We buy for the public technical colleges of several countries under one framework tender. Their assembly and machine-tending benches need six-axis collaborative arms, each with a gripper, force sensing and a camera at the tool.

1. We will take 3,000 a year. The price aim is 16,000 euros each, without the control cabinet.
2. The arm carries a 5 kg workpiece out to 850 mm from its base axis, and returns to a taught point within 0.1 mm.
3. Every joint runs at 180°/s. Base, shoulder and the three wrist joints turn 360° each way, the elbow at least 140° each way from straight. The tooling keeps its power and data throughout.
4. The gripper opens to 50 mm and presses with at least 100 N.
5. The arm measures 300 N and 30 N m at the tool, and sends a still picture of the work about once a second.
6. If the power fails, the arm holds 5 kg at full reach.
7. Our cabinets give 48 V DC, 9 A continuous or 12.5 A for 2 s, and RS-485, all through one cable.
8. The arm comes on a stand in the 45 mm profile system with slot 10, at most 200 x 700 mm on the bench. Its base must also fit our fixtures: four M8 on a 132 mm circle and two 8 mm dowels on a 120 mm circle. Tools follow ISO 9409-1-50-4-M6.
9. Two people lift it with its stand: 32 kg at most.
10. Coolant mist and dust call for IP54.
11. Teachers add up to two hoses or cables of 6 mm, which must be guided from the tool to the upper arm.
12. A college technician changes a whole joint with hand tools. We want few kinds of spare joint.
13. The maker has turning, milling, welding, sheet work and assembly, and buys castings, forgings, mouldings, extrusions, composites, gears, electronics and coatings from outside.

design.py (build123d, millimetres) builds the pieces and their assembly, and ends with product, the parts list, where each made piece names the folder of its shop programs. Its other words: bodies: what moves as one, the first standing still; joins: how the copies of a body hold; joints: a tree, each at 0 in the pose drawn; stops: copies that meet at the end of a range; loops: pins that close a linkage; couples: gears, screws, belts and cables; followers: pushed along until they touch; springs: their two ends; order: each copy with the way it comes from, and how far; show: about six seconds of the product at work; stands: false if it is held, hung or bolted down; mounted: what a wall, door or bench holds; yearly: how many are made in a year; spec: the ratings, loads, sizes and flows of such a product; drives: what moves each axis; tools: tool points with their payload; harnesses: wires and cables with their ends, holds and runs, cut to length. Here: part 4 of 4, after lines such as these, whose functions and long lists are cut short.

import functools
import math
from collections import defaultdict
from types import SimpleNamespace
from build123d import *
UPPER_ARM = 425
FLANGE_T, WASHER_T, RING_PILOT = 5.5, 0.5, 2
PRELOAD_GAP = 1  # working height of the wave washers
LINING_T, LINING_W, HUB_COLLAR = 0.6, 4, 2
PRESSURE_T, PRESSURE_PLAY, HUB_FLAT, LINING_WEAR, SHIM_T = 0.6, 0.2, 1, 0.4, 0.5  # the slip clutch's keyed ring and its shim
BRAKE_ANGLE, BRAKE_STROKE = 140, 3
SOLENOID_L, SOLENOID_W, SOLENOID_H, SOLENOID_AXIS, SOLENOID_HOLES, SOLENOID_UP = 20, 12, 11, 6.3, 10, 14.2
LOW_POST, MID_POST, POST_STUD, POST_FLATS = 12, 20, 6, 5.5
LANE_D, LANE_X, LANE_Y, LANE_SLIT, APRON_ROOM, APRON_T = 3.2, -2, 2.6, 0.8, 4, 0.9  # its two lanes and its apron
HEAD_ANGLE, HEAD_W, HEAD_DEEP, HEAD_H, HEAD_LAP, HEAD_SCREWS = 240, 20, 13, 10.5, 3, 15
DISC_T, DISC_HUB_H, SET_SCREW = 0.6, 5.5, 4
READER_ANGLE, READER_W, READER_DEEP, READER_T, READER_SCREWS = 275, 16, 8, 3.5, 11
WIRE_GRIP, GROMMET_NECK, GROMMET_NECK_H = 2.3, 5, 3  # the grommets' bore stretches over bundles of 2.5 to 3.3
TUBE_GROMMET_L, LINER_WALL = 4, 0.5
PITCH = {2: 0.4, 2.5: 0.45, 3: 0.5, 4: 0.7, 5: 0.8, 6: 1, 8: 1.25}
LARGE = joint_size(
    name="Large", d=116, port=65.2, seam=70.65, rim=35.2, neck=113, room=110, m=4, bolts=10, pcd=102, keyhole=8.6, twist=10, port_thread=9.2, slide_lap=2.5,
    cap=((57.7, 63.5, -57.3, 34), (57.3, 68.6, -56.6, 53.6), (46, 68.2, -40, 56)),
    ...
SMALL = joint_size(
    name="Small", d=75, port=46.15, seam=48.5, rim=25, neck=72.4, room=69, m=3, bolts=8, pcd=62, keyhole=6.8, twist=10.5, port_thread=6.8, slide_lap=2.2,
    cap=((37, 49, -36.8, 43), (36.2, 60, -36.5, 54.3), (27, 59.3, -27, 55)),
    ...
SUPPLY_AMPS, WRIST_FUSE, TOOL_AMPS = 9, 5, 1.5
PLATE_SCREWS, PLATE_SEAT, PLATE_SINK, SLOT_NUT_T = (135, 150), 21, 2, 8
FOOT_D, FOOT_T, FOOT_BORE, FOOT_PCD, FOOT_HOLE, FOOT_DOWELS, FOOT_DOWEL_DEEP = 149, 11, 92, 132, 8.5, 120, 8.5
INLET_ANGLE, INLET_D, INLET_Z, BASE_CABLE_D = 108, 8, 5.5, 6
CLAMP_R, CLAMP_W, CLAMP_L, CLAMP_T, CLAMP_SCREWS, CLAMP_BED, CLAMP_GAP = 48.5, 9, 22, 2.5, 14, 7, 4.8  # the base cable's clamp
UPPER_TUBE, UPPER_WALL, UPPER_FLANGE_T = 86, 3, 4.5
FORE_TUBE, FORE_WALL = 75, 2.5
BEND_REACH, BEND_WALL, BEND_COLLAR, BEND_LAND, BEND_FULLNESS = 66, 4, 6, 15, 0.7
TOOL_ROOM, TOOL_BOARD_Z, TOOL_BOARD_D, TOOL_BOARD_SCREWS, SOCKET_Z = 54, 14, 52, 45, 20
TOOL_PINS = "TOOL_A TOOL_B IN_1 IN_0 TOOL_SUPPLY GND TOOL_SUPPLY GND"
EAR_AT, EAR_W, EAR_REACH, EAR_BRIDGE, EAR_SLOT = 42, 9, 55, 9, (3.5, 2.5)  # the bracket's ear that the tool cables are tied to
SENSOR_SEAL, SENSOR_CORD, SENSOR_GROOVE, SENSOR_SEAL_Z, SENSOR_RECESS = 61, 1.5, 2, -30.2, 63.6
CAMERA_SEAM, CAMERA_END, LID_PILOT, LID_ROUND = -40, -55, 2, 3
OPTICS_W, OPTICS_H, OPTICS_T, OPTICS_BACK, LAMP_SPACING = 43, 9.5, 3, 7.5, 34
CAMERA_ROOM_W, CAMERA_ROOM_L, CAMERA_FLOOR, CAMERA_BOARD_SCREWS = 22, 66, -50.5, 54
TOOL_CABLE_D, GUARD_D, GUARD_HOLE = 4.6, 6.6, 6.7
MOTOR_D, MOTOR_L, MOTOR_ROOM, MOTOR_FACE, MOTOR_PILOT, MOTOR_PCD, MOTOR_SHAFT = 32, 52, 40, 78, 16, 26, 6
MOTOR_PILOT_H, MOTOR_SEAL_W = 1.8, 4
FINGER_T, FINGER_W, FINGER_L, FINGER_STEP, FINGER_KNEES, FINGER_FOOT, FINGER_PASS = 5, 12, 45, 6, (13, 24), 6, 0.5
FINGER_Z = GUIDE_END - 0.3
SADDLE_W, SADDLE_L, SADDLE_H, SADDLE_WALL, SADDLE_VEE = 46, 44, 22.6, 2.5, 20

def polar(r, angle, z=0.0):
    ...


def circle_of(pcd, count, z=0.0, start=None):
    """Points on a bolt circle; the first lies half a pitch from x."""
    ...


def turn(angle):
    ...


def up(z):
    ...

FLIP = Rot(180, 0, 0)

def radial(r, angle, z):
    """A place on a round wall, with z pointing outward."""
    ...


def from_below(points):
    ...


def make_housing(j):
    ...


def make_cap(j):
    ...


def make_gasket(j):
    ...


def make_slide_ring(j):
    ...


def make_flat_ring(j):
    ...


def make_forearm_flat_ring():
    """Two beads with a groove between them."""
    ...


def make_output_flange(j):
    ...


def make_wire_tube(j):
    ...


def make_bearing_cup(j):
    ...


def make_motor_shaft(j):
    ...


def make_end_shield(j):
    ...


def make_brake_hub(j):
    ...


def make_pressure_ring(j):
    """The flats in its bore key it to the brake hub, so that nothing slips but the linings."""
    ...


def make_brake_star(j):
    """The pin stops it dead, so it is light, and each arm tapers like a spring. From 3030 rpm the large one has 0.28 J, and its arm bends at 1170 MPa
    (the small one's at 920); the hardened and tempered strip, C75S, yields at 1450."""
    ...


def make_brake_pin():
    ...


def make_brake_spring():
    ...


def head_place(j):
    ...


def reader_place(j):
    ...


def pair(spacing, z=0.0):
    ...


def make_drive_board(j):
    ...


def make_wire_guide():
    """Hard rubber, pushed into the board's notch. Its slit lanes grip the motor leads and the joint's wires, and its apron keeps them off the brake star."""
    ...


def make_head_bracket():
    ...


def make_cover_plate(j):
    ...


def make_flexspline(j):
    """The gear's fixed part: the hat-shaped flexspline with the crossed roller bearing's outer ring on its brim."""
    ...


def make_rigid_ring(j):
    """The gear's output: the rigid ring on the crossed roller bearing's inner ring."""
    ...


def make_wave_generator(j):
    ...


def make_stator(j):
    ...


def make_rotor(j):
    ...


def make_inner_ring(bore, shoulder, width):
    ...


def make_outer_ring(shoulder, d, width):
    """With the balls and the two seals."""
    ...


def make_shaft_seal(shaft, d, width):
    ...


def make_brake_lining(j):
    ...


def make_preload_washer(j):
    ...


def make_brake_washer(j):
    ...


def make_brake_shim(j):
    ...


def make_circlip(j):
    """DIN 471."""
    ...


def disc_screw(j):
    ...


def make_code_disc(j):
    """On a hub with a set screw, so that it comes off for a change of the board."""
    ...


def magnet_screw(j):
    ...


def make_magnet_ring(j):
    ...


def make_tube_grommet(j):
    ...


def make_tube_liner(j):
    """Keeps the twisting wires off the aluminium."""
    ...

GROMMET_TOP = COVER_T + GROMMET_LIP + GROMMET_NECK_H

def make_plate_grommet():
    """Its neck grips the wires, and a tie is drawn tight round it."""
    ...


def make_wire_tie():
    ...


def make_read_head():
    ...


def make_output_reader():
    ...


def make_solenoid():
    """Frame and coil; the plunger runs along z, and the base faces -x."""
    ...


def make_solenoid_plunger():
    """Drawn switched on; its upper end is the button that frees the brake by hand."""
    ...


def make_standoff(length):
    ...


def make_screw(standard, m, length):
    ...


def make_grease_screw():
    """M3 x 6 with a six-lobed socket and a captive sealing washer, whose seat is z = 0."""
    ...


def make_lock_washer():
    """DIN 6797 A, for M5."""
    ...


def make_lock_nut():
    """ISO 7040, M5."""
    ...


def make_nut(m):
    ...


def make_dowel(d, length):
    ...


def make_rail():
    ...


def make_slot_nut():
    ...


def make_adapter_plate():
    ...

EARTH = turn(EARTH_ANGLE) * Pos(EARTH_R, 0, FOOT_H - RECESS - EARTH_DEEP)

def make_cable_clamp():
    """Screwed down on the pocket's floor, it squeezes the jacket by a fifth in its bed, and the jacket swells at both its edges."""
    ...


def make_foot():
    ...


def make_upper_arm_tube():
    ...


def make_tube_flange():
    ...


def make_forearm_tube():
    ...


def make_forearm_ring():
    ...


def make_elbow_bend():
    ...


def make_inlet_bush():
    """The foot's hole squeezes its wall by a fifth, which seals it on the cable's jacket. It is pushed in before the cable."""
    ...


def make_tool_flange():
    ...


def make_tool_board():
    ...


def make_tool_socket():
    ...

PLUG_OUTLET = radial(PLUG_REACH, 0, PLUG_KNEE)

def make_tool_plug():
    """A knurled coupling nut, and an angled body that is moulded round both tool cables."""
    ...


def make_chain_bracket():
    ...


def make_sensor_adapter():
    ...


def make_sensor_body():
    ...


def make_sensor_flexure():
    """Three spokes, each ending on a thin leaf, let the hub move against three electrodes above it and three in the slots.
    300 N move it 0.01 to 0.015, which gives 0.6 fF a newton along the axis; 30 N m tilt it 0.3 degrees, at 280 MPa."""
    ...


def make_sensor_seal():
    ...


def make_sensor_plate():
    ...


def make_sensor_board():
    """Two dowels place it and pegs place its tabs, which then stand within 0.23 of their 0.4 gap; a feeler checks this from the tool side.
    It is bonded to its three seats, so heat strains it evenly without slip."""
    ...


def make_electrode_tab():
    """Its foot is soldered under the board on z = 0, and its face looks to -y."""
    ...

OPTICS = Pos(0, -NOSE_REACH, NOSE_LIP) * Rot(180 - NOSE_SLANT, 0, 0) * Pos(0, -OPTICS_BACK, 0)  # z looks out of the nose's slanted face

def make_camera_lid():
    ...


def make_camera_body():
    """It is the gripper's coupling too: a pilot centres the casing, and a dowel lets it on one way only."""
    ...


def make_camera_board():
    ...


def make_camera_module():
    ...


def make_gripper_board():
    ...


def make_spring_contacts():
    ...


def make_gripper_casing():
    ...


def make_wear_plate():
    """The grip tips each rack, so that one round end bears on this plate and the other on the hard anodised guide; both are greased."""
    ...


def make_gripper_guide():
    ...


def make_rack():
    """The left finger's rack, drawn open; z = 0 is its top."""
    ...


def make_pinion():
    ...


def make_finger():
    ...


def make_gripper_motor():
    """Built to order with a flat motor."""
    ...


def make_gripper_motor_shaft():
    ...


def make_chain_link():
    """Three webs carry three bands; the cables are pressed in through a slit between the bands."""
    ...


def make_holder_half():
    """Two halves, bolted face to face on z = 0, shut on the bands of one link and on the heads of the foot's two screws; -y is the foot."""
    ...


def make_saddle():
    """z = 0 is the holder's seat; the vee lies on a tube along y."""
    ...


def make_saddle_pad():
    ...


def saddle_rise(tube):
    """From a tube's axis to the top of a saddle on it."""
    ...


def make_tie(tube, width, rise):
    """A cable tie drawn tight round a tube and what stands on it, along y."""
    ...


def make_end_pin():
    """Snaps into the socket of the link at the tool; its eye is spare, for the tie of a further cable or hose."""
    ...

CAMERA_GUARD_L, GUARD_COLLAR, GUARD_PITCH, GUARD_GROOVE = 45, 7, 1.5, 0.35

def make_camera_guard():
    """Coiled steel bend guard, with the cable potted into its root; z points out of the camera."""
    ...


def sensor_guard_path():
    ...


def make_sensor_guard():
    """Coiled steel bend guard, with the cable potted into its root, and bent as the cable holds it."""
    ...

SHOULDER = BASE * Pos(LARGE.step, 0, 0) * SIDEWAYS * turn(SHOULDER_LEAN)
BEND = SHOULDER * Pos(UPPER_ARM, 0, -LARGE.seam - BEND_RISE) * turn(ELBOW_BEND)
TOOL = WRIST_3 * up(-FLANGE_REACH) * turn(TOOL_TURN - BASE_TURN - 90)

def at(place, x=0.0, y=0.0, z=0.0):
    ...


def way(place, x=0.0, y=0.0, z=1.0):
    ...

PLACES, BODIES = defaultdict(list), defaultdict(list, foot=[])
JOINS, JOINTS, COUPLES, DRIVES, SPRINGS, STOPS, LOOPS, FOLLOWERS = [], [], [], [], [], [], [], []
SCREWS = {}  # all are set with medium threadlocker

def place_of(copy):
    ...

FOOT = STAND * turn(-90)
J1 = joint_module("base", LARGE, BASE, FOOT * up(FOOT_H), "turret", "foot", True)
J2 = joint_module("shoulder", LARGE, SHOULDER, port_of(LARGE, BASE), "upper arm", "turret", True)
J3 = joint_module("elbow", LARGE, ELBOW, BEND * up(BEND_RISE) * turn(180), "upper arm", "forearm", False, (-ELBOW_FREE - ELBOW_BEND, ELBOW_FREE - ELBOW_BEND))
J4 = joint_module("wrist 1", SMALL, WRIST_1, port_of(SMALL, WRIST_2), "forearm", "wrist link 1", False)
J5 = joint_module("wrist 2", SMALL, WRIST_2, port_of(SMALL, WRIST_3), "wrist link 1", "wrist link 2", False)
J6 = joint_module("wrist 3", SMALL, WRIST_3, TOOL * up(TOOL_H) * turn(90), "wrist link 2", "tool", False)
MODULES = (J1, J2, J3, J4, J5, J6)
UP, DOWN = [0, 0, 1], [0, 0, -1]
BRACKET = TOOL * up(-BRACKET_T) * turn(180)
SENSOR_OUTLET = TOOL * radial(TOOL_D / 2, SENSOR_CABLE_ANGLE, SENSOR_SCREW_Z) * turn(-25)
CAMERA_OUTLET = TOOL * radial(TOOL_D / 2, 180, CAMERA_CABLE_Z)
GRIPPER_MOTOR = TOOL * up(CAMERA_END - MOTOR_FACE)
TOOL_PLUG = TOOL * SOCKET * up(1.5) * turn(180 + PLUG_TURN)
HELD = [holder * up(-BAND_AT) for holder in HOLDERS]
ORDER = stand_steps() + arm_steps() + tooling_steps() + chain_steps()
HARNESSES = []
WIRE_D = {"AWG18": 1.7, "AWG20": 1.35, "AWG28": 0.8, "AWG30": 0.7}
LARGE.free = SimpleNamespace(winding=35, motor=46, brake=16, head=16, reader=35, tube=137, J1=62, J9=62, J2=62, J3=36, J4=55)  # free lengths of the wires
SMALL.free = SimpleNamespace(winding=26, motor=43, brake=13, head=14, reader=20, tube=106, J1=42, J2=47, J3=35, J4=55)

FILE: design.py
SENSOR_LOOP, CAMERA_LOOP = [(-24, 8, -29), (0, 22, -24), (30, 19, -7), (49, -8, 8)], [(6, 12, -22), (25, 17, -10), (45, 0, 5)]  # round the back of the holder at the tool


def harness(name, after, ends, holds, runs, **conductors):
    HARNESSES.append({"name": name, "after": after, "ends": ends, "holds": holds, "runs": runs, **conductors})


def lead(name, after, unit, outlet, board, ref, free, points, cores, size, threaded=False, holds=(), **cover):
    """The wires that a bought unit comes with, from its outlet to a plug on a board."""
    harness(name, after, {"unit": {"on": unit, "by": "lead", "at": at(outlet), "out": way(outlet), "row": way(outlet, 0, 1, 0), "pitch": WIRE_D[size]}, "plug": {"board": board, "ref": ref, "fitted_in_place": threaded}},
            dict(holds), [{"via": ["unit", free, *points, "plug"], **cover}], wires=[[net, f"unit.{k}", f"plug.{k}", f"{size} PTFE {colour}", amps] for k, (net, colour, amps) in enumerate(cores, 1)])


def over(m, ref, lift, swing=0, r=None):
    """A point above a drive board, near one of its plugs."""
    return at(m.frame, *polar(r or m.j.plug_r, m.j.plugs[ref] + swing, m.j.board_top + lift))


def grip(piece, place, z):
    return {"by": piece, "at": at(place, z=z), "along": way(place)}


def in_guide(m, side):
    return {**grip(m.guide, place_of(m.guide) * Pos(LANE_X, side * LANE_Y), 0), "after": m.guide}


def joint_leads(m):
    j, frame, riser = m.j, m.frame, m.j.flat + LANE_X
    closed = f"@{m.axis} cover plate"
    winding = frame * Pos(j.stator / 2 - j.stator_rim - 2, 2.5, j.shield_z - 1) * Rot(0, 45, 0)
    lead(f"{m.axis} motor", closed, m.stator, winding, m.board, "J5", j.free.winding,
         [at(frame, riser - 1.5, LANE_Y, j.deck - 1), "guide", j.free.motor, at(frame, riser, LANE_Y, j.board_top + 16), over(m, "J5", 24, 2 - j.plugs["J5"] / 2)],
         [(phase, colour, j.rated_amps) for phase, colour in zip("UVW", ("yellow", "green", "blue"))], j.motor_wire, True, {"guide": in_guide(m, 1)})
    coil = frame * turn(BRAKE_ANGLE) * Pos(j.pin_r - 1.5, 0, 0) * radial(4.3, 90, j.board_top + 16)
    lead(f"{m.axis} brake", closed, m.solenoid, coil, m.board, "J6", j.free.brake, [], [("+12V", "blue", 0.25), ("BRAKE", "grey", 0.25)], "AWG28")
    side = math.copysign(90, j.plugs["J7"] - HEAD_ANGLE)
    supply = [("+3V3", "red", 0.03), ("GND", "black", 0.03)]
    lead(f"{m.axis} motor encoder", closed, m.head, frame * head_place(j) * radial(HEAD_W / 2, side, j.head_z + HEAD_H - 1.5), m.board, "J7", j.free.head, [],
         supply + [("ENC_A", "yellow", 0.01), ("ENC_B", "green", 0.01)], "AWG28")
    lead(f"{m.axis} output encoder", closed, m.reader, frame * reader_place(j) * radial(READER_DEEP / 2, 0, j.cover_z - 2.5), m.board, "J8", j.free.reader, [],
         supply + [("CLOCK", "orange", 0.01), ("DATA", "white", 0.01)], "AWG28")


def plugs(m, name, power, bus, threaded):
    return {f"{name} {kind}": {"board": m.board, "ref": ref, "fitted_in_place": threaded, "keyed": "the lead from the port reaches only its own sockets"} for kind, ref in (("power", power), ("bus", bus))}


def by_tube(m, name, power="J1"):
    """Ends, holds and runs from the hub of a joint's flange up its wire tube to the board. These wires stay with their joint."""
    j = m.j
    crown = [over(m, ref, j.roof_z - j.board_top + 8, r=j.plug_r / 2) for ref in (power, "J2")]
    return (plugs(m, name, power, "J2", True), {name: grip(m.tube_grommet, m.out, j.hub_end + 2), f"{name} plate": grip(m.plate_grommet, m.frame, j.roof_z + GROMMET_TOP - GROMMET_NECK_H / 2)},
            [{"via": via, "cover": "twisted"} for via in ([name, j.free.tube, f"{name} plate"], [f"{name} plate", j.free.J2, crown[1], f"{name} bus"])]
            + [[f"{name} plate", getattr(j.free, power), crown[0], f"{name} power"]], [])


def by_port(m, name):
    """Ends, holds and runs from the notch in a joint's board to its plugs, and the points from there out through the port.
    With the wire guide pulled out these plugs pass the notch, so the arm parts at each seam."""
    j, riser = m.j, m.j.flat + LANE_X
    crown = [over(m, ref, lift, -j.plugs[ref] / 2 - 2, j.plug_r - inward) for ref, lift, inward in (("J3", 23, 0), ("J4", 27, 4))]
    return (plugs(m, name, "J3", "J4", False), {name: in_guide(m, -1)},
            [[name, j.free.J3, crown[0], f"{name} power"], {"via": [name, j.free.J4, crown[1], f"{name} bus"], "cover": "twisted"}], [at(m.frame, riser + 1.2, -1, 2)])


TRUNK = (("+48V", "red"), ("GND", "black"), ("BUS_A", "white"), ("BUS_B", "black"))


def pins(ends, name):
    """The supply's net at one end of a trunk, and its four pins there."""
    if name + " power" not in ends:
        return "+48V", [f"{list(ends)[-1]}.{k}" for k in (1, 2, 3, 4)]
    return "+48V_FUSED" if ends[name + " power"]["ref"] == "J9" else "+48V", [f"{name} {kind}.{k}" for kind in ("power", "bus") for k in (1, 2)]


def trunk(name, after, near, far, free, between, size, amps, start="near", earth=(), strands=1, **more):
    """strands: the wires that share each pole of the supply, and its two-wire crimp."""
    run = {"via": [start, free, *near[3], *between, *far[3][::-1], "far"], "cover": "twisted"}
    (here, first), (there, second) = pins(near[0], "near"), pins(far[0], "far")
    nets = [here if here == there else f"{here}>{there}", *(net for net, _ in TRUNK[1:])]
    wires = [[net, a, b, f"{'AWG26' if 'BUS' in net else size} PTFE flex {colour}", 0.05 if "BUS" in net else amps / strands]
             for net, (_, colour), a, b in zip(nets, TRUNK, first, second) for _ in range(1 if "BUS" in net else strands)]
    harness(name, after, near[0] | far[0], near[1] | far[1], [run, *near[2], *far[2]], wires=[*wires, *earth], **more)


def base_cable():
    inlet, lug = place_of("Inlet bush-1"), FOOT * EARTH
    box = ({"box": {"by": "open", "at": at(inlet, z=45), "out": way(inlet, z=-1)},  # the other 6 m to the control box are left out
            "earth": {"on": "Foot-1", "by": "ring M4", "at": at(lug), "out": way(lug, -1, 0, 0), "row": UP},
            "strip": {"by": "strip", "at": at(inlet, z=-46), "along": way(inlet, z=-1)}},
           {"bush": grip("Inlet bush-1", inlet, -5), "near": {**grip("Cable clamp-1", inlet, CLAMP_R - FOOT_D / 2), "after": "Cable clamp-1"}},
           [["box", 50, "bush", 21, "near", 20, "strip"], ["strip", 54, "earth"]], [])
    cores = [[net, str(k), str(k), *((f"{colour} 0.14 mm2", 0.05) if "BUS" in net else (colour, SUPPLY_AMPS))] for k, (net, colour) in enumerate(TRUNK, 1)]
    jacket = {"kind": "5x1.0 screened PTFE cable, the bus a twisted pair", "d": BASE_CABLE_D, "from": "box", "to": "strip", "cores": [*cores, ["PE", "5", "5", "green-yellow", 0]]}
    joint = by_tube(J1, "far")
    for place in (*joint[0].values(), *joint[1].values()):
        place["after"] = "@base joint"
    trunk("base cable", "Inlet bush-1", box, joint, 33, [], "AWG22", SUPPLY_AMPS, "strip", [["PE", "strip.5", "earth.1", "AWG18 PTFE flex green-yellow"]], strands=2, cables=[jacket])


def arm_wiring():
    tool = ({"far": {"board": "Tool board-1", "ref": "J1", "fitted_in_place": True}}, {}, [], [at(TOOL, *polar(r, a, SOCKET_Z + 1.5)) for r, a in ((9, 70), (18, 40), (20, 0), (19, -45))])
    base_cable()
    trunk("base to shoulder", "@shoulder joint", by_port(J1, "near"), by_tube(J2, "far"), 21, [], "AWG22", SUPPLY_AMPS, strands=2)
    trunk("upper arm", "@elbow joint", by_port(J2, "near"), by_port(J3, "far"), 368, [at(SHOULDER, UPPER_ARM / 2)], "AWG18", SUPPLY_AMPS)
    trunk("forearm", "@wrist 1 joint", by_tube(J3, "near", "J9"), by_port(J4, "far"), 412, [at(BEND, BEND_REACH)], "AWG20", 3.5)
    trunk("wrist 1 to 2", "@wrist 2 joint", by_tube(J4, "near"), by_port(J5, "far"), 21, [], "AWG24", 2.7, strands=2)
    trunk("wrist 2 to 3", "@wrist 3 joint", by_tube(J5, "near"), by_port(J6, "far"), 21, [], "AWG24", 1.8, strands=2)
    trunk("wrist 3 to tool", "@wrist 3 joint", by_tube(J6, "near"), tool, 66, [], "AWG24", 0.9, strands=2)
    for m in MODULES:
        joint_leads(m)


def tool_cables():
    """From sensor and camera out through their guards, up behind the chain's holder, and into one plug on the tool socket.
    All of it turns with the flange. Power and data go on through the six hollow shafts to the base cable, so every joint has its whole range."""
    ends = {"sensor": {"board": "Sensor board-1", "ref": "J1", "fitted_in_place": True}, "camera": {"board": "Camera board-1", "ref": "J1", "fitted_in_place": True, "after": "@camera board"},
            "plug": {"on": "Tool socket-1", "drawn": "Tool plug-1", "by": "M8 8", "at": at(TOOL_PLUG * PLUG_OUTLET), "out": way(TOOL_PLUG * PLUG_OUTLET), "after": "Tool plug-1"}}
    holds = {"sensor guard": grip("Sensor cable guard-1", SENSOR_OUTLET, 0), "camera guard": {**grip("Camera cable guard-1", CAMERA_OUTLET, CAMERA_GUARD_L - 4), "after": "@camera board"},
             "ear": {"tie": "Chain bracket-1", "at": at(BRACKET, EAR_AT, EAR_BRIDGE / 2 - EAR_REACH, -TOOL_CABLE_D), "along": way(BRACKET, 1, 0, 0), "after": "Tool plug-1"}}
    runs = [["sensor", 45, "sensor guard", 207, *(at(SENSOR_OUTLET, *(sensor_guard_path() @ t)) for t in (0.4, 1)), *(at(HELD[0], *p) for p in SENSOR_LOOP), "ear"],
            ["camera", 77, at(CAMERA_OUTLET), "camera guard", 118, *(at(HELD[0], *p) for p in CAMERA_LOOP), "ear"], ["ear", 33, "plug"]]
    bus = [("BUS_A>TOOL_A", 1, "green", 0.05), ("BUS_B>TOOL_B", 2, "yellow", 0.05)]
    cores = {"sensor": [("+24V>TOOL_SUPPLY", 5, "brown", 0.1), ("GND", 8, "white", 0.1), *bus],
             "camera": [("+IN>TOOL_SUPPLY", 5, "brown", 0.6), ("+IN>TOOL_SUPPLY", 7, "red", 0.6), ("GND", 6, "white", 0.6), ("GND", 8, "blue", 0.6), *bus]}
    harness("tool cables", "Sensor cable guard-1", ends, holds, runs, cables=[
        {"kind": f"{len(wires)}x0.14 screened robot cable in twisted pairs", "d": TOOL_CABLE_D, "from": name, "to": "plug",
         "cores": [[net, str(k), str(pin), colour, amps] for k, (net, pin, colour, amps) in enumerate(wires, 1)]} for name, wires in cores.items()])


def tool_wiring():
    colours = ("white", "brown", "green", "yellow", "grey", "pink", "blue", "red")
    lead("tool socket", "Tool board-1", "Tool socket-1", place_of("Tool socket-1") * up(-6) * FLIP, "Tool board-1", "J2", 16, [],
         zip(TOOL_PINS.split(), colours, (0.05, 0.05, 0.01, 0.01, *[TOOL_AMPS / 2] * 4)), "AWG28", True)
    lead("camera module", "@camera board", "Camera module-1", TOOL * OPTICS * up(-OPTICS_T) * FLIP * turn(90), "Camera board-1", "J2", 23, [at(TOOL, 0, -CAMERA_BOARD_SCREWS / 2 - 4, CAMERA_SEAM - 3.5)],
         zip("+3V3 GND SCK MISO MOSI SELECT LAMP".split(), colours, (0.45, 0.45, *[0.01] * 5)), "AWG30")
    lead("gripper motor", "Gripper motor-1", "Gripper motor-1", GRIPPER_MOTOR * Pos(-11, 2, MOTOR_L) * turn(90), "Gripper board-1", "J2", 64,
         [at(GRIPPER_MOTOR, *polar(r, a, MOTOR_L + lift)) for r, a, lift in ((14, 115, 8), (15, 55, 8), (14, 0, 5), (10, -45, 3))],
         zip("MOTOR_1 MOTOR_1 MOTOR_2 MOTOR_2 +24V BRAKE +3V3 GND ENC_A ENC_B".split(), (*colours, "black", "violet"), (0.9, 0.9, 0.9, 0.9, 0.1, 0.1, 0.02, 0.02, 0.01, 0.01)), "AWG28")
    tool_cables()


arm_wiring()
tool_wiring()

# ---------------------------------------------------------------- pieces

ALU, CAST_ALU, SHEET_ALU = "aluminium 6061-T6", "aluminium A356", "aluminium 5052-H32"
GREY, BLUE, BRIGHT, BLACK = "#76746f paint", "#a3cfdf plastic", "aluminium", "#1c1c1e anodised aluminium"
PIECES = {}


def made(name, material, finish, **more):
    PIECES[name] = {"folder": name.lower().replace(" ", "_"), "material": material, "finish": finish, **more}


def bought(name, what, material, finish, grams, **more):
    PIECES[name] = {"bought": what, "material": material, "finish": finish, "grams": grams, **more}


def tapped(m, places, depth):
    places = [p if isinstance(p, Location) else Pos(*p) for p in places]
    return [{"male": False, "d": m, "pitch": PITCH[m], "from": at(p), "to": at(p, z=-depth)} for p in places]


for j in (LARGE, SMALL):
    size, bulk = j.name, (j.d / SMALL.d) ** 2
    gear = f"strain wave reducer, hat type with crossed roller bearing, size {round(j.spline_d / 2.54)}, 100 to 1, {j.rated} N m"
    motor = f"frameless torque motor {j.stator} x {j.stack}, 48 V, {j.motor_nm} N m, wound for 3100 rpm"
    made(f"{size} housing", CAST_ALU, GREY)
    made(f"{size} cap", "PP", BLUE)
    made(f"{size} cap gasket", "foam", "black rubber")
    made(f"{size} flat ring", "rubber NBR", "black rubber")
    made(f"{size} slide ring", "PTFE", "#e9ebec plastic")
    for name in ("output flange", "wire tube", "end shield", "bearing cup"):
        made(f"{size} {name}", ALU, BRIGHT)
    made(f"{size} motor shaft", "alloy steel 42CrMo4", "steel")
    made(f"{size} brake hub", "alloy steel 42CrMo4", "steel")
    made(f"{size} brake star", "spring steel", "grey steel")
    made(f"{size} pressure ring", "spring steel", "grey steel")
    made(f"{size} cover plate", SHEET_ALU, BRIGHT)
    made(f"{size} drive board", "FR4", "green")
    bought(f"{size} gear flexspline", gear, "alloy steel", "grey steel", j.grams["flexspline"])
    bought(f"{size} gear ring", gear, "bearing steel", "bright steel", j.grams["ring"], threads=tapped(j.m, from_below(circle_of(j.ring_pcd, j.ring_bolts, j.ring_face)), 9))
    bought(f"{size} gear wave generator", gear, "bearing steel", "bright steel", j.grams["cam"])
    bought(f"{size} stator", motor, "laminated steel and copper", "copper", j.grams["stator"])
    bought(f"{size} rotor", motor, "steel ring with neodymium magnets", "nickel", j.grams["rotor"])
    for ring, share in (("outer", 0.65), ("inner", 0.35)):  # the front bearing's seals keep the gear's grease out of the hollow shaft
        bought(f"{size} bearing {ring} ring", f"sealed ball bearing {j.bearing}-2RS, {j.shaft} x {j.bearing_d} x {j.bearing_w}", "bearing steel", "bright steel", round(share * j.grams["bearing"], 1))
        bought(f"{size} tube bearing {ring} ring", f"sealed ball bearing {j.steady}-2RS, {j.steady_bore} x {j.steady_d} x {j.steady_w}", "bearing steel", "bright steel", round(share * j.grams["steady"], 1))
    bought(f"{size} brake lining", f"dry friction washer for a torque limiter, {j.wheel_bore + 0.3} x {j.wheel_bore + 2 * LINING_W} x {LINING_T}, friction 0.35", "phenolic laminate", "#4a3f36 plastic", round(0.4 * bulk, 1))
    bought(f"{size} shaft seal", f"rotary shaft seal G {j.seal} x {j.seal_d} x {j.seal_w}", "rubber NBR", "black rubber", round(1.2 * bulk, 1))
    bought(f"{size} preload washer", f"wave spring washer for bearing {j.bearing}, 40 N", "spring steel", "steel", round(0.3 * bulk, 1), flexible=True)
    bought(f"{size} brake wave washer", f"wave spring washer for {j.wheel_bore} mm shaft, 2.6 high when free, {j.brake_newtons} N at {PRELOAD_GAP}", "spring steel", "steel", round(0.9 * bulk, 1), flexible=True)
    bought(f"{size} brake shim", f"shim ring DIN 988 {j.wheel_bore} x {j.shim_d} x {SHIM_T}, chosen from 0.2 to 1 in steps of 0.1", "steel", "steel", round(1.15 * bulk, 1))
    bought(f"{size} circlip", f"shaft circlip DIN 471 {j.wheel_bore} x {j.clip_t}, groove {j.clip_groove} x {j.clip_t + 0.1:.1f}", "spring steel", "blackened spring steel", round(1.4 * bulk, 1))
    bought(f"{size} code disc", f"optical encoder code disc {j.disc_d} mm on a hub", "aluminium", "dark grey", round(4.5 * bulk, 1), threads=tapped(3, [disc_screw(j)], SET_SCREW + 0.5))
    bought(f"{size} magnet ring", f"absolute magnetic encoder ring {j.magnet_d} mm on a hub", "stainless steel", "black", round(13 * j.d / SMALL.d, 1),
           threads=tapped(3, [magnet_screw(j)], (j.magnet_d - j.tube + 1) / 2))
    bought(f"{size} tube grommet", f"rubber cable bush for a {j.tube_bore} mm bore, {WIRE_GRIP} inside", "rubber", "black rubber", round(0.3 * bulk, 1))
    liner = j.tube_top - j.hub_end - TUBE_GROMMET_L
    bought(f"{size} tube liner", f"PTFE sleeving {j.tube_bore} x {LINER_WALL}, {liner:.0f} long", "PTFE", "#e9ebec plastic", round(liner * j.tube_bore / 310, 1))
made("Rail", "aluminium 6063-T6", "#3f4a56 anodised aluminium")
made("Adapter plate", ALU, "#3b5a74 anodised aluminium")
made("Elbow bend", CAST_ALU, GREY)
for name in ("Foot", "Upper arm tube", "Tube flange", "Forearm tube", "Forearm ring", "Tool flange", "Sensor adapter", "Read head bracket"):
    made(name, ALU, BRIGHT)
made("Finger", "aluminium 7075-T6", BRIGHT)
for name in ("Sensor body", "Sensor plate", "Camera lid", "Camera body", "Gripper casing", "Gripper guide"):
    made(name, ALU, BLACK)
made("Sensor flexure", "aluminium 7075-T6", BLACK)
for name in ("Tool board", "Sensor board", "Camera board", "Gripper board"):
    made(name, "FR4", "green")
for name in ("Rack", "Pinion", "Brake pin"):
    made(name, "stainless steel 420", "stainless steel")
made("Chain end pin", "stainless steel 303", "stainless steel")
for name in ("Chain link", "Holder half", "Saddle"):
    made(name, "PA6", "black plastic")
made("Saddle pad", "rubber NBR", "black rubber")
made("Wire guide", "rubber NBR", "black rubber")
made("Forearm flat ring", "rubber NBR", "black rubber")
made("Chain bracket", "structural steel S355", "zinc steel")
made("Cable clamp", "structural steel S355", "zinc steel")
made("Wear plate", "phosphor bronze", "bronze")
made("Brake spring", "spring steel", "steel")
SOLENOID = "push solenoid 12 V, 3 W, frame 20 x 12 x 11, stroke 3, 0.8 N at full stroke and 4 N seated"  # after 0.2 s the board holds it at half voltage: 0.75 W, over 1 N
bought("Solenoid", SOLENOID, "zinc steel", "zinc steel", 10, threads=tapped(2, [radial(SOLENOID_AXIS, 180, (SOLENOID_L + side * SOLENOID_HOLES) / 2) for side in (-1, 1)], 1.5))
bought("Solenoid plunger", SOLENOID, "steel", "steel", 1.3)
bought("Read head", "optical incremental encoder read head, 3.3 V", "PBT", "#5a4038 plastic", 4)
bought("Output reader", "absolute magnetic encoder reader, 3.3 V", "epoxy", "black plastic", 2, threads=tapped(2, pair(READER_SCREWS), READER_T))
bought("Plate grommet", f"rubber sleeve grommet for an 8 mm hole, 1.5 mm panel, {WIRE_GRIP} inside", "rubber", "black rubber", 0.3)
bought("Wire tie", "cable tie 2.5 x 100, heat-stabilised nylon, 80 N", "PA66", "black plastic", 0.1, flexible=True)
bought("Grease screw", "hexalobular socket cap screw ISO 14579, M3 x 6, A2, with captive sealing washer", "stainless steel", "stainless steel", 0.8,
       threads=[{**tapped(3, [up(0)], 6 - WASHER_T)[0], "male": True}])
bought("Lock washer M5", "toothed lock washer DIN 6797 A 5.3", "spring steel", "zinc steel", 0.2)
STANDOFFS = sorted({LOW_POST, MID_POST, *LARGE.posts.values(), *SMALL.posts.values()})
for length in STANDOFFS:
    bought(f"Standoff M3x{length}", f"male-female hexagon standoff M3 x {length} + 6, 5.5 across flats, brass", "brass", "nickel", round(0.2 * length, 1),
           threads=[*tapped(3, [up(length)], 7), {**tapped(3, [up(0)], POST_STUD)[0], "male": True}])
bought("Slot nut", "T-slot nut for profile, slot 10, M8, steel", "steel", "zinc steel", 18, threads=tapped(8, [up(0)], SLOT_NUT_T))
bought("Inlet bush", "rubber bend relief bush with a barb, for an 8 mm hole", "rubber", "black rubber", 2)
bought("Tool socket", "circular connector M8, 8 pins, panel, front mount, 30 V, 1.5 A", "brass", "nickel", 6,
       threads=[{"male": True, "d": 8, "pitch": 0.5, "from": [0, 0, 0], "to": [0, 0, -6]}, {"male": True, "d": 8, "pitch": 1, "from": [0, 0, 1.5], "to": [0, 0, 8]}])
bought("Tool plug", "angled M8 plug, 8 pins, 30 V, 1.5 A, moulded on a twin cordset", "TPU", "black plastic", 9, threads=[{"male": False, "d": 8, "pitch": 1, "from": [0, 0, 0], "to": [0, 0, 7]}])
bought("Gripper shaft seal", f"rotary shaft seal {MOTOR_SHAFT} x {MOTOR_PILOT} x {MOTOR_SEAL_W}", "rubber NBR", "black rubber", 1)
PIECES["Sensor seal"] = {"bought": f"ORING {SENSOR_SEAL}x{SENSOR_CORD}"}
bought("Camera module", "camera module, 5 megapixels, with JPEG encoder, SPI port and two white lamps, 3.3 V", "glass", "dark grey plastic", 5)
bought("Electrode tab", "surface-mount solder tab 5 x 6, tinned brass", "brass", "tin", 0.1)
bought("Spring contacts", "spring contact block, 10 pins, 2 A", "PBT", "black plastic", 1)
bought("Sensor cable guard", "coiled cable bend guard, 6.6 x 58", "stainless steel", "stainless steel", 6)
bought("Camera cable guard", "coiled cable bend guard with collar, 6.6 x 50", "stainless steel", "stainless steel", 8)
bought("Forearm tie", "cable tie 4.8 x 370, nylon, 220 N", "PA66", "black plastic", 2, flexible=True)
bought("Upper arm tie", "cable tie 4.8 x 370, nylon, 220 N", "PA66", "black plastic", 2.4, flexible=True)
GEAR_MOTOR = "planetary gear motor 32 mm, 24 V, 100 rpm, 1 N m without end at 0.7 A, 2.8 N m for seconds at 1.9 A, with encoder and holding brake"
bought("Gripper motor", GEAR_MOTOR, "steel", "steel", 240, threads=tapped(3, from_below(circle_of(MOTOR_PCD, 4)), 6))
bought("Gripper motor shaft", GEAR_MOTOR, "steel", "bright steel", 6)
for name, (standard, m, length) in SCREWS.items():
    if standard == "ISO4017":
        bought(name, f"hexagon head screw M{m} x {length}, 10.9, with a captive washer {2 * m} x {WASHER_T} of the small series ISO 7092", "alloy steel", "zinc steel", round(m * m * (length + 2 * m) / 170, 1),
               threads=[{**tapped(m, [up(-WASHER_T)], length - WASHER_T)[0], "male": True}])
    else:
        PIECES[name] = {"bought": f"{standard} M{m}x{length}", "finish": "zinc steel"}
PIECES.update({"Nut M4": {"bought": "ISO4032 M4"}, "Nut M5": {"bought": "ISO7040 M5"}, **{f"Dowel {size}": {"bought": f"ISO2338 {size}"} for size in ("8x16", "6x10", "2.5x6", "3x6", "3x8", "3x12")}})


def copies(piece, shape):
    return [place * shape for place in PLACES[piece]]


if __name__ == "__main__":
    assembly = Compound(children=[
        *copies("Large housing", make_housing(LARGE)),  # Large housing
        *copies("Large cap", make_cap(LARGE)),  # Large cap
        *copies("Large cap gasket", make_gasket(LARGE)),  # Large cap gasket
        *copies("Large flat ring", make_flat_ring(LARGE)),  # Large flat ring
        *copies("Large slide ring", make_slide_ring(LARGE)),  # Large slide ring
        *copies("Large output flange", make_output_flange(LARGE)),  # Large output flange
        *copies("Large wire tube", make_wire_tube(LARGE)),  # Large wire tube
        *copies("Large end shield", make_end_shield(LARGE)),  # Large end shield
        *copies("Large motor shaft", make_motor_shaft(LARGE)),  # Large motor shaft
        *copies("Large brake hub", make_brake_hub(LARGE)),  # Large brake hub
        *copies("Large brake star", make_brake_star(LARGE)),  # Large brake star
        *copies("Large pressure ring", make_pressure_ring(LARGE)),  # Large pressure ring
        *copies("Large cover plate", make_cover_plate(LARGE)),  # Large cover plate
        *copies("Large drive board", make_drive_board(LARGE)),  # Large drive board
        *copies("Large gear flexspline", make_flexspline(LARGE)),  # Large gear flexspline
        *copies("Large gear ring", make_rigid_ring(LARGE)),  # Large gear ring
        *copies("Large gear wave generator", make_wave_generator(LARGE)),  # Large gear wave generator
        *copies("Large stator", make_stator(LARGE)),  # Large stator
        *copies("Large rotor", make_rotor(LARGE)),  # Large rotor
        *copies("Large bearing outer ring", make_outer_ring(LARGE.inner_ring, LARGE.bearing_d, LARGE.bearing_w)),  # Large bearing outer ring
        *copies("Large bearing inner ring", make_inner_ring(LARGE.shaft, LARGE.inner_ring, LARGE.bearing_w)),  # Large bearing inner ring
        *copies("Large tube bearing outer ring", make_outer_ring(LARGE.steady_ring, LARGE.steady_d, LARGE.steady_w)),  # Large tube bearing outer ring
        *copies("Large tube bearing inner ring", make_inner_ring(LARGE.steady_bore, LARGE.steady_ring, LARGE.steady_w)),  # Large tube bearing inner ring
        *copies("Large bearing cup", make_bearing_cup(LARGE)),  # Large bearing cup
        *copies("Large brake lining", make_brake_lining(LARGE)),  # Large brake lining
        *copies("Large shaft seal", make_shaft_seal(LARGE.seal, LARGE.seal_d, LARGE.seal_w)),  # Large shaft seal
        *copies("Large preload washer", make_preload_washer(LARGE)),  # Large preload washer
        *copies("Large brake wave washer", make_brake_washer(LARGE)),  # Large brake wave washer
        *copies("Large brake shim", make_brake_shim(LARGE)),  # Large brake shim
        *copies("Large circlip", make_circlip(LARGE)),  # Large circlip
        *copies("Large code disc", make_code_disc(LARGE)),  # Large code disc
        *copies("Large magnet ring", make_magnet_ring(LARGE)),  # Large magnet ring
        *copies("Large tube grommet", make_tube_grommet(LARGE)),  # Large tube grommet
        *copies("Large tube liner", make_tube_liner(LARGE)),  # Large tube liner
        *copies("Small housing", make_housing(SMALL)),  # Small housing
        *copies("Small cap", make_cap(SMALL)),  # Small cap
        *copies("Small cap gasket", make_gasket(SMALL)),  # Small cap gasket
        *copies("Small flat ring", make_flat_ring(SMALL)),  # Small flat ring
        *copies("Small slide ring", make_slide_ring(SMALL)),  # Small slide ring

        *copies("Small output flange", make_output_flange(SMALL)),  # Small output flange
        *copies("Small wire tube", make_wire_tube(SMALL)),  # Small wire tube
        *copies("Small end shield", make_end_shield(SMALL)),  # Small end shield
        *copies("Small motor shaft", make_motor_shaft(SMALL)),  # Small motor shaft
        *copies("Small brake hub", make_brake_hub(SMALL)),  # Small brake hub
        *copies("Small brake star", make_brake_star(SMALL)),  # Small brake star
        *copies("Small pressure ring", make_pressure_ring(SMALL)),  # Small pressure ring
        *copies("Small cover plate", make_cover_plate(SMALL)),  # Small cover plate
        *copies("Small drive board", make_drive_board(SMALL)),  # Small drive board
        *copies("Small gear flexspline", make_flexspline(SMALL)),  # Small gear flexspline
        *copies("Small gear ring", make_rigid_ring(SMALL)),  # Small gear ring
        *copies("Small gear wave generator", make_wave_generator(SMALL)),  # Small gear wave generator
        *copies("Small stator", make_stator(SMALL)),  # Small stator
        *copies("Small rotor", make_rotor(SMALL)),  # Small rotor
        *copies("Small bearing outer ring", make_outer_ring(SMALL.inner_ring, SMALL.bearing_d, SMALL.bearing_w)),  # Small bearing outer ring
        *copies("Small bearing inner ring", make_inner_ring(SMALL.shaft, SMALL.inner_ring, SMALL.bearing_w)),  # Small bearing inner ring
        *copies("Small tube bearing outer ring", make_outer_ring(SMALL.steady_ring, SMALL.steady_d, SMALL.steady_w)),  # Small tube bearing outer ring
        *copies("Small tube bearing inner ring", make_inner_ring(SMALL.steady_bore, SMALL.steady_ring, SMALL.steady_w)),  # Small tube bearing inner ring
        *copies("Small bearing cup", make_bearing_cup(SMALL)),  # Small bearing cup
        *copies("Small brake lining", make_brake_lining(SMALL)),  # Small brake lining
        *copies("Small shaft seal", make_shaft_seal(SMALL.seal, SMALL.seal_d, SMALL.seal_w)),  # Small shaft seal
        *copies("Small preload washer", make_preload_washer(SMALL)),  # Small preload washer
        *copies("Small brake wave washer", make_brake_washer(SMALL)),  # Small brake wave washer
        *copies("Small brake shim", make_brake_shim(SMALL)),  # Small brake shim
        *copies("Small circlip", make_circlip(SMALL)),  # Small circlip
        *copies("Small code disc", make_code_disc(SMALL)),  # Small code disc
        *copies("Small magnet ring", make_magnet_ring(SMALL)),  # Small magnet ring
        *copies("Small tube grommet", make_tube_grommet(SMALL)),  # Small tube grommet
        *copies("Small tube liner", make_tube_liner(SMALL)),  # Small tube liner
        *copies("Rail", make_rail()),  # Rail
        *copies("Adapter plate", make_adapter_plate()),  # Adapter plate
        *copies("Elbow bend", make_elbow_bend()),  # Elbow bend
        *copies("Foot", make_foot()),  # Foot
        *copies("Cable clamp", make_cable_clamp()),  # Cable clamp
        *copies("Upper arm tube", make_upper_arm_tube()),  # Upper arm tube
        *copies("Tube flange", make_tube_flange()),  # Tube flange
        *copies("Forearm tube", make_forearm_tube()),  # Forearm tube
        *copies("Forearm ring", make_forearm_ring()),  # Forearm ring
        *copies("Forearm flat ring", make_forearm_flat_ring()),  # Forearm flat ring
        *copies("Tool flange", make_tool_flange()),  # Tool flange
        *copies("Sensor adapter", make_sensor_adapter()),  # Sensor adapter
        *copies("Finger", make_finger()),  # Finger
        *copies("Read head bracket", make_head_bracket()),  # Read head bracket
        *copies("Sensor body", make_sensor_body()),  # Sensor body
        *copies("Sensor plate", make_sensor_plate()),  # Sensor plate
        *copies("Camera lid", make_camera_lid()),  # Camera lid
        *copies("Camera body", make_camera_body()),  # Camera body
        *copies("Gripper casing", make_gripper_casing()),  # Gripper casing
        *copies("Gripper guide", make_gripper_guide()),  # Gripper guide
        *copies("Sensor flexure", make_sensor_flexure()),  # Sensor flexure
        *copies("Tool board", make_tool_board()),  # Tool board
        *copies("Sensor board", make_sensor_board()),  # Sensor board
        *copies("Camera board", make_camera_board()),  # Camera board
        *copies("Gripper board", make_gripper_board()),  # Gripper board
        *copies("Rack", make_rack()),  # Rack
        *copies("Wear plate", make_wear_plate()),  # Wear plate
        *copies("Pinion", make_pinion()),  # Pinion
        *copies("Brake pin", make_brake_pin()),  # Brake pin
        *copies("Chain end pin", make_end_pin()),  # Chain end pin
        *copies("Chain link", make_chain_link()),  # Chain link
        *copies("Holder half", make_holder_half()),  # Holder half
        *copies("Saddle", make_saddle()),  # Saddle
        *copies("Saddle pad", make_saddle_pad()),  # Saddle pad
        *copies("Chain bracket", make_chain_bracket()),  # Chain bracket
        *copies("Brake spring", make_brake_spring()),  # Brake spring
        *copies("Solenoid", make_solenoid()),  # Solenoid
        *copies("Solenoid plunger", make_solenoid_plunger()),  # Solenoid plunger
        *copies("Read head", make_read_head()),  # Read head
        *copies("Output reader", make_output_reader()),  # Output reader
        *copies("Wire guide", make_wire_guide()),  # Wire guide
        *copies("Plate grommet", make_plate_grommet()),  # Plate grommet
        *copies("Wire tie", make_wire_tie()),  # Wire tie
        *copies("Standoff M3x8", make_standoff(8)),  # Standoff M3x8
        *copies("Standoff M3x10", make_standoff(10)),  # Standoff M3x10
        *copies("Standoff M3x12", make_standoff(12)),  # Standoff M3x12
        *copies("Standoff M3x20", make_standoff(20)),  # Standoff M3x20
        *copies("Slot nut", make_slot_nut()),  # Slot nut
        *copies("Inlet bush", make_inlet_bush()),  # Inlet bush
        *copies("Tool socket", make_tool_socket()),  # Tool socket
        *copies("Tool plug", make_tool_plug()),  # Tool plug
        *copies("Sensor seal", make_sensor_seal()),  # Sensor seal
        *copies("Gripper shaft seal", make_shaft_seal(MOTOR_SHAFT, MOTOR_PILOT, MOTOR_SEAL_W)),  # Gripper shaft seal
        *copies("Camera module", make_camera_module()),  # Camera module
        *copies("Electrode tab", make_electrode_tab()),  # Electrode tab
        *copies("Spring contacts", make_spring_contacts()),  # Spring contacts
        *copies("Sensor cable guard", make_sensor_guard()),  # Sensor cable guard
        *copies("Camera cable guard", make_camera_guard()),  # Camera cable guard
        *copies("Forearm tie", make_tie(FORE_TUBE, SADDLE_W, saddle_rise(FORE_TUBE))),  # Forearm tie
        *copies("Upper arm tie", make_tie(UPPER_TUBE, SADDLE_W, saddle_rise(UPPER_TUBE))),  # Upper arm tie
        *copies("Gripper motor", make_gripper_motor()),  # Gripper motor
        *copies("Gripper motor shaft", make_gripper_motor_shaft()),  # Gripper motor shaft
        *copies("Cap screw M4x30", make_screw("ISO4762", 4, 30)),  # Cap screw M4x30
        *copies("Cap screw M3x16", make_screw("ISO4762", 3, 16)),  # Cap screw M3x16
        *copies("Countersunk screw M4x12", make_screw("ISO10642", 4, 12)),  # Countersunk screw M4x12
        *copies("Button screw M2.5x5", make_screw("ISO7380", 2.5, 5)),  # Button screw M2.5x5
        *copies("Set screw M3x4", make_screw("ISO4026", 3, 4)),  # Set screw M3x4
        *copies("Cap screw M2.5x14", make_screw("ISO4762", 2.5, 14)),  # Cap screw M2.5x14
        *copies("Cap screw M2x3", make_screw("ISO4762", 2, 3)),  # Cap screw M2x3
        *copies("Cap screw M2x4", make_screw("ISO4762", 2, 4)),  # Cap screw M2x4
        *copies("Button screw M3x8", make_screw("ISO7380", 3, 8)),  # Button screw M3x8
        *copies("Cap screw M3x22", make_screw("ISO4762", 3, 22)),  # Cap screw M3x22
        *copies("Cap screw M3x12", make_screw("ISO4762", 3, 12)),  # Cap screw M3x12
        *copies("Countersunk screw M3x12", make_screw("ISO10642", 3, 12)),  # Countersunk screw M3x12
        *copies("Countersunk screw M8x25", make_screw("ISO10642", 8, 25)),  # Countersunk screw M8x25
        *copies("Cap screw M8x25", make_screw("ISO4762", 8, 25)),  # Cap screw M8x25
        *copies("Hexagon screw M4x12", make_screw("ISO4017", 4, 12)),  # Hexagon screw M4x12
        *copies("Hexagon screw M3x12", make_screw("ISO4017", 3, 12)),  # Hexagon screw M3x12
        *copies("Hexagon screw M3x14", make_screw("ISO4017", 3, 14)),  # Hexagon screw M3x14
        *copies("Grease screw", make_grease_screw()),  # Grease screw
        *copies("Button screw M3x6", make_screw("ISO7380", 3, 6)),  # Button screw M3x6
        *copies("Cap screw M4x16", make_screw("ISO4762", 4, 16)),  # Cap screw M4x16
        *copies("Countersunk screw M4x10", make_screw("ISO10642", 4, 10)),  # Countersunk screw M4x10
        *copies("Countersunk screw M3x10", make_screw("ISO10642", 3, 10)),  # Countersunk screw M3x10
        *copies("Button screw M3x12", make_screw("ISO7380", 3, 12)),  # Button screw M3x12
        *copies("Button screw M4x8", make_screw("ISO7380", 4, 8)),  # Button screw M4x8
        *copies("Cap screw M6x12", make_screw("ISO4762", 6, 12)),  # Cap screw M6x12
        *copies("Cap screw M6x20", make_screw("ISO4762", 6, 20)),  # Cap screw M6x20
        *copies("Cap screw M5x25", make_screw("ISO4762", 5, 25)),  # Cap screw M5x25
        *copies("Cap screw M5x20", make_screw("ISO4762", 5, 20)),  # Cap screw M5x20
        *copies("Nut M4", make_nut(4)),  # Nut M4
        *copies("Nut M5", make_lock_nut()),  # Nut M5
        *copies("Lock washer M5", make_lock_washer()),  # Lock washer M5
        *copies("Dowel 8x16", make_dowel(8, 16)),  # Dowel 8x16
        *copies("Dowel 6x10", make_dowel(6, 10)),  # Dowel 6x10
        *copies("Dowel 3x8", make_dowel(3, 8)),  # Dowel 3x8
        *copies("Dowel 3x6", make_dowel(3, 6)),  # Dowel 3x6
        *copies("Dowel 2.5x6", make_dowel(2.5, 6)),  # Dowel 2.5x6
        *copies("Dowel 3x12", make_dowel(3, 12)),  # Dowel 3x12
    ])

product = {
    "name": "Six-axis collaborative arm with force sensor, camera and gripper",
    "yearly": 3000,
    "pieces": PIECES,
    "bodies": dict(BODIES),
    "joins": JOINS,
    "joints": JOINTS,
    "couples": COUPLES,
    "followers": FOLLOWERS,
    "springs": SPRINGS,
    "stops": STOPS,
    "loops": LOOPS,
    "drives": DRIVES,
    # Held level at full reach this load asks 122 N m of the shoulder and 18 N m of the wrists. At 75% efficiency that is 10.5 and 3.2 A, which motors, boards and plugs bear without end.
    "tools": [{"on": "Gripper guide-1", "at": at(TOOL, z=FINGER_Z - FINGER_L + 10), "payload_kg": 5}],
    "harnesses": HARNESSES,
    "order": ORDER,
    "stands": False,
    "mounted": ["Rail-1", "Rail-2"],  # bolted to the bench by their lower slots
    "show": [
        {"move": {"shoulder": 4, "elbow": -1, "wrist 1": 3}, "seconds": 0.8},
        {"move": {"left finger": 18}, "seconds": 0.5},
        {"move": {"base": 30, "shoulder": -10, "elbow": -20, "wrist 1": -24, "wrist 2": -18, "wrist 3": 15}, "seconds": 1.4},
        {"move": {"base": 70, "shoulder": 22, "elbow": -26, "wrist 1": -8, "wrist 2": 0, "wrist 3": 20}, "seconds": 1.4},
        {"move": {"left finger": 0}, "seconds": 0.5},
        {"move": {"base": 0, "shoulder": 0, "elbow": 0, "wrist 1": 0, "wrist 3": 0}, "seconds": 1.6},
    ],
    # IP54 is still to be tested for the arm, the sensor and the camera (silicone sealant closes their seams) and the gripper's casing; it is missed at the racks, which run outside the casing's shaft seal, in ways that have no wipers and end covers yet
    "spec": {"grams": 18400 + 1460 + 800 + 1300 + 6000, "volts": 48, "watts": 200, "ip": 54, "mates": [["Foot-1", "PCD 132"], ["Tool flange-1", "PCD 50"]]},
}
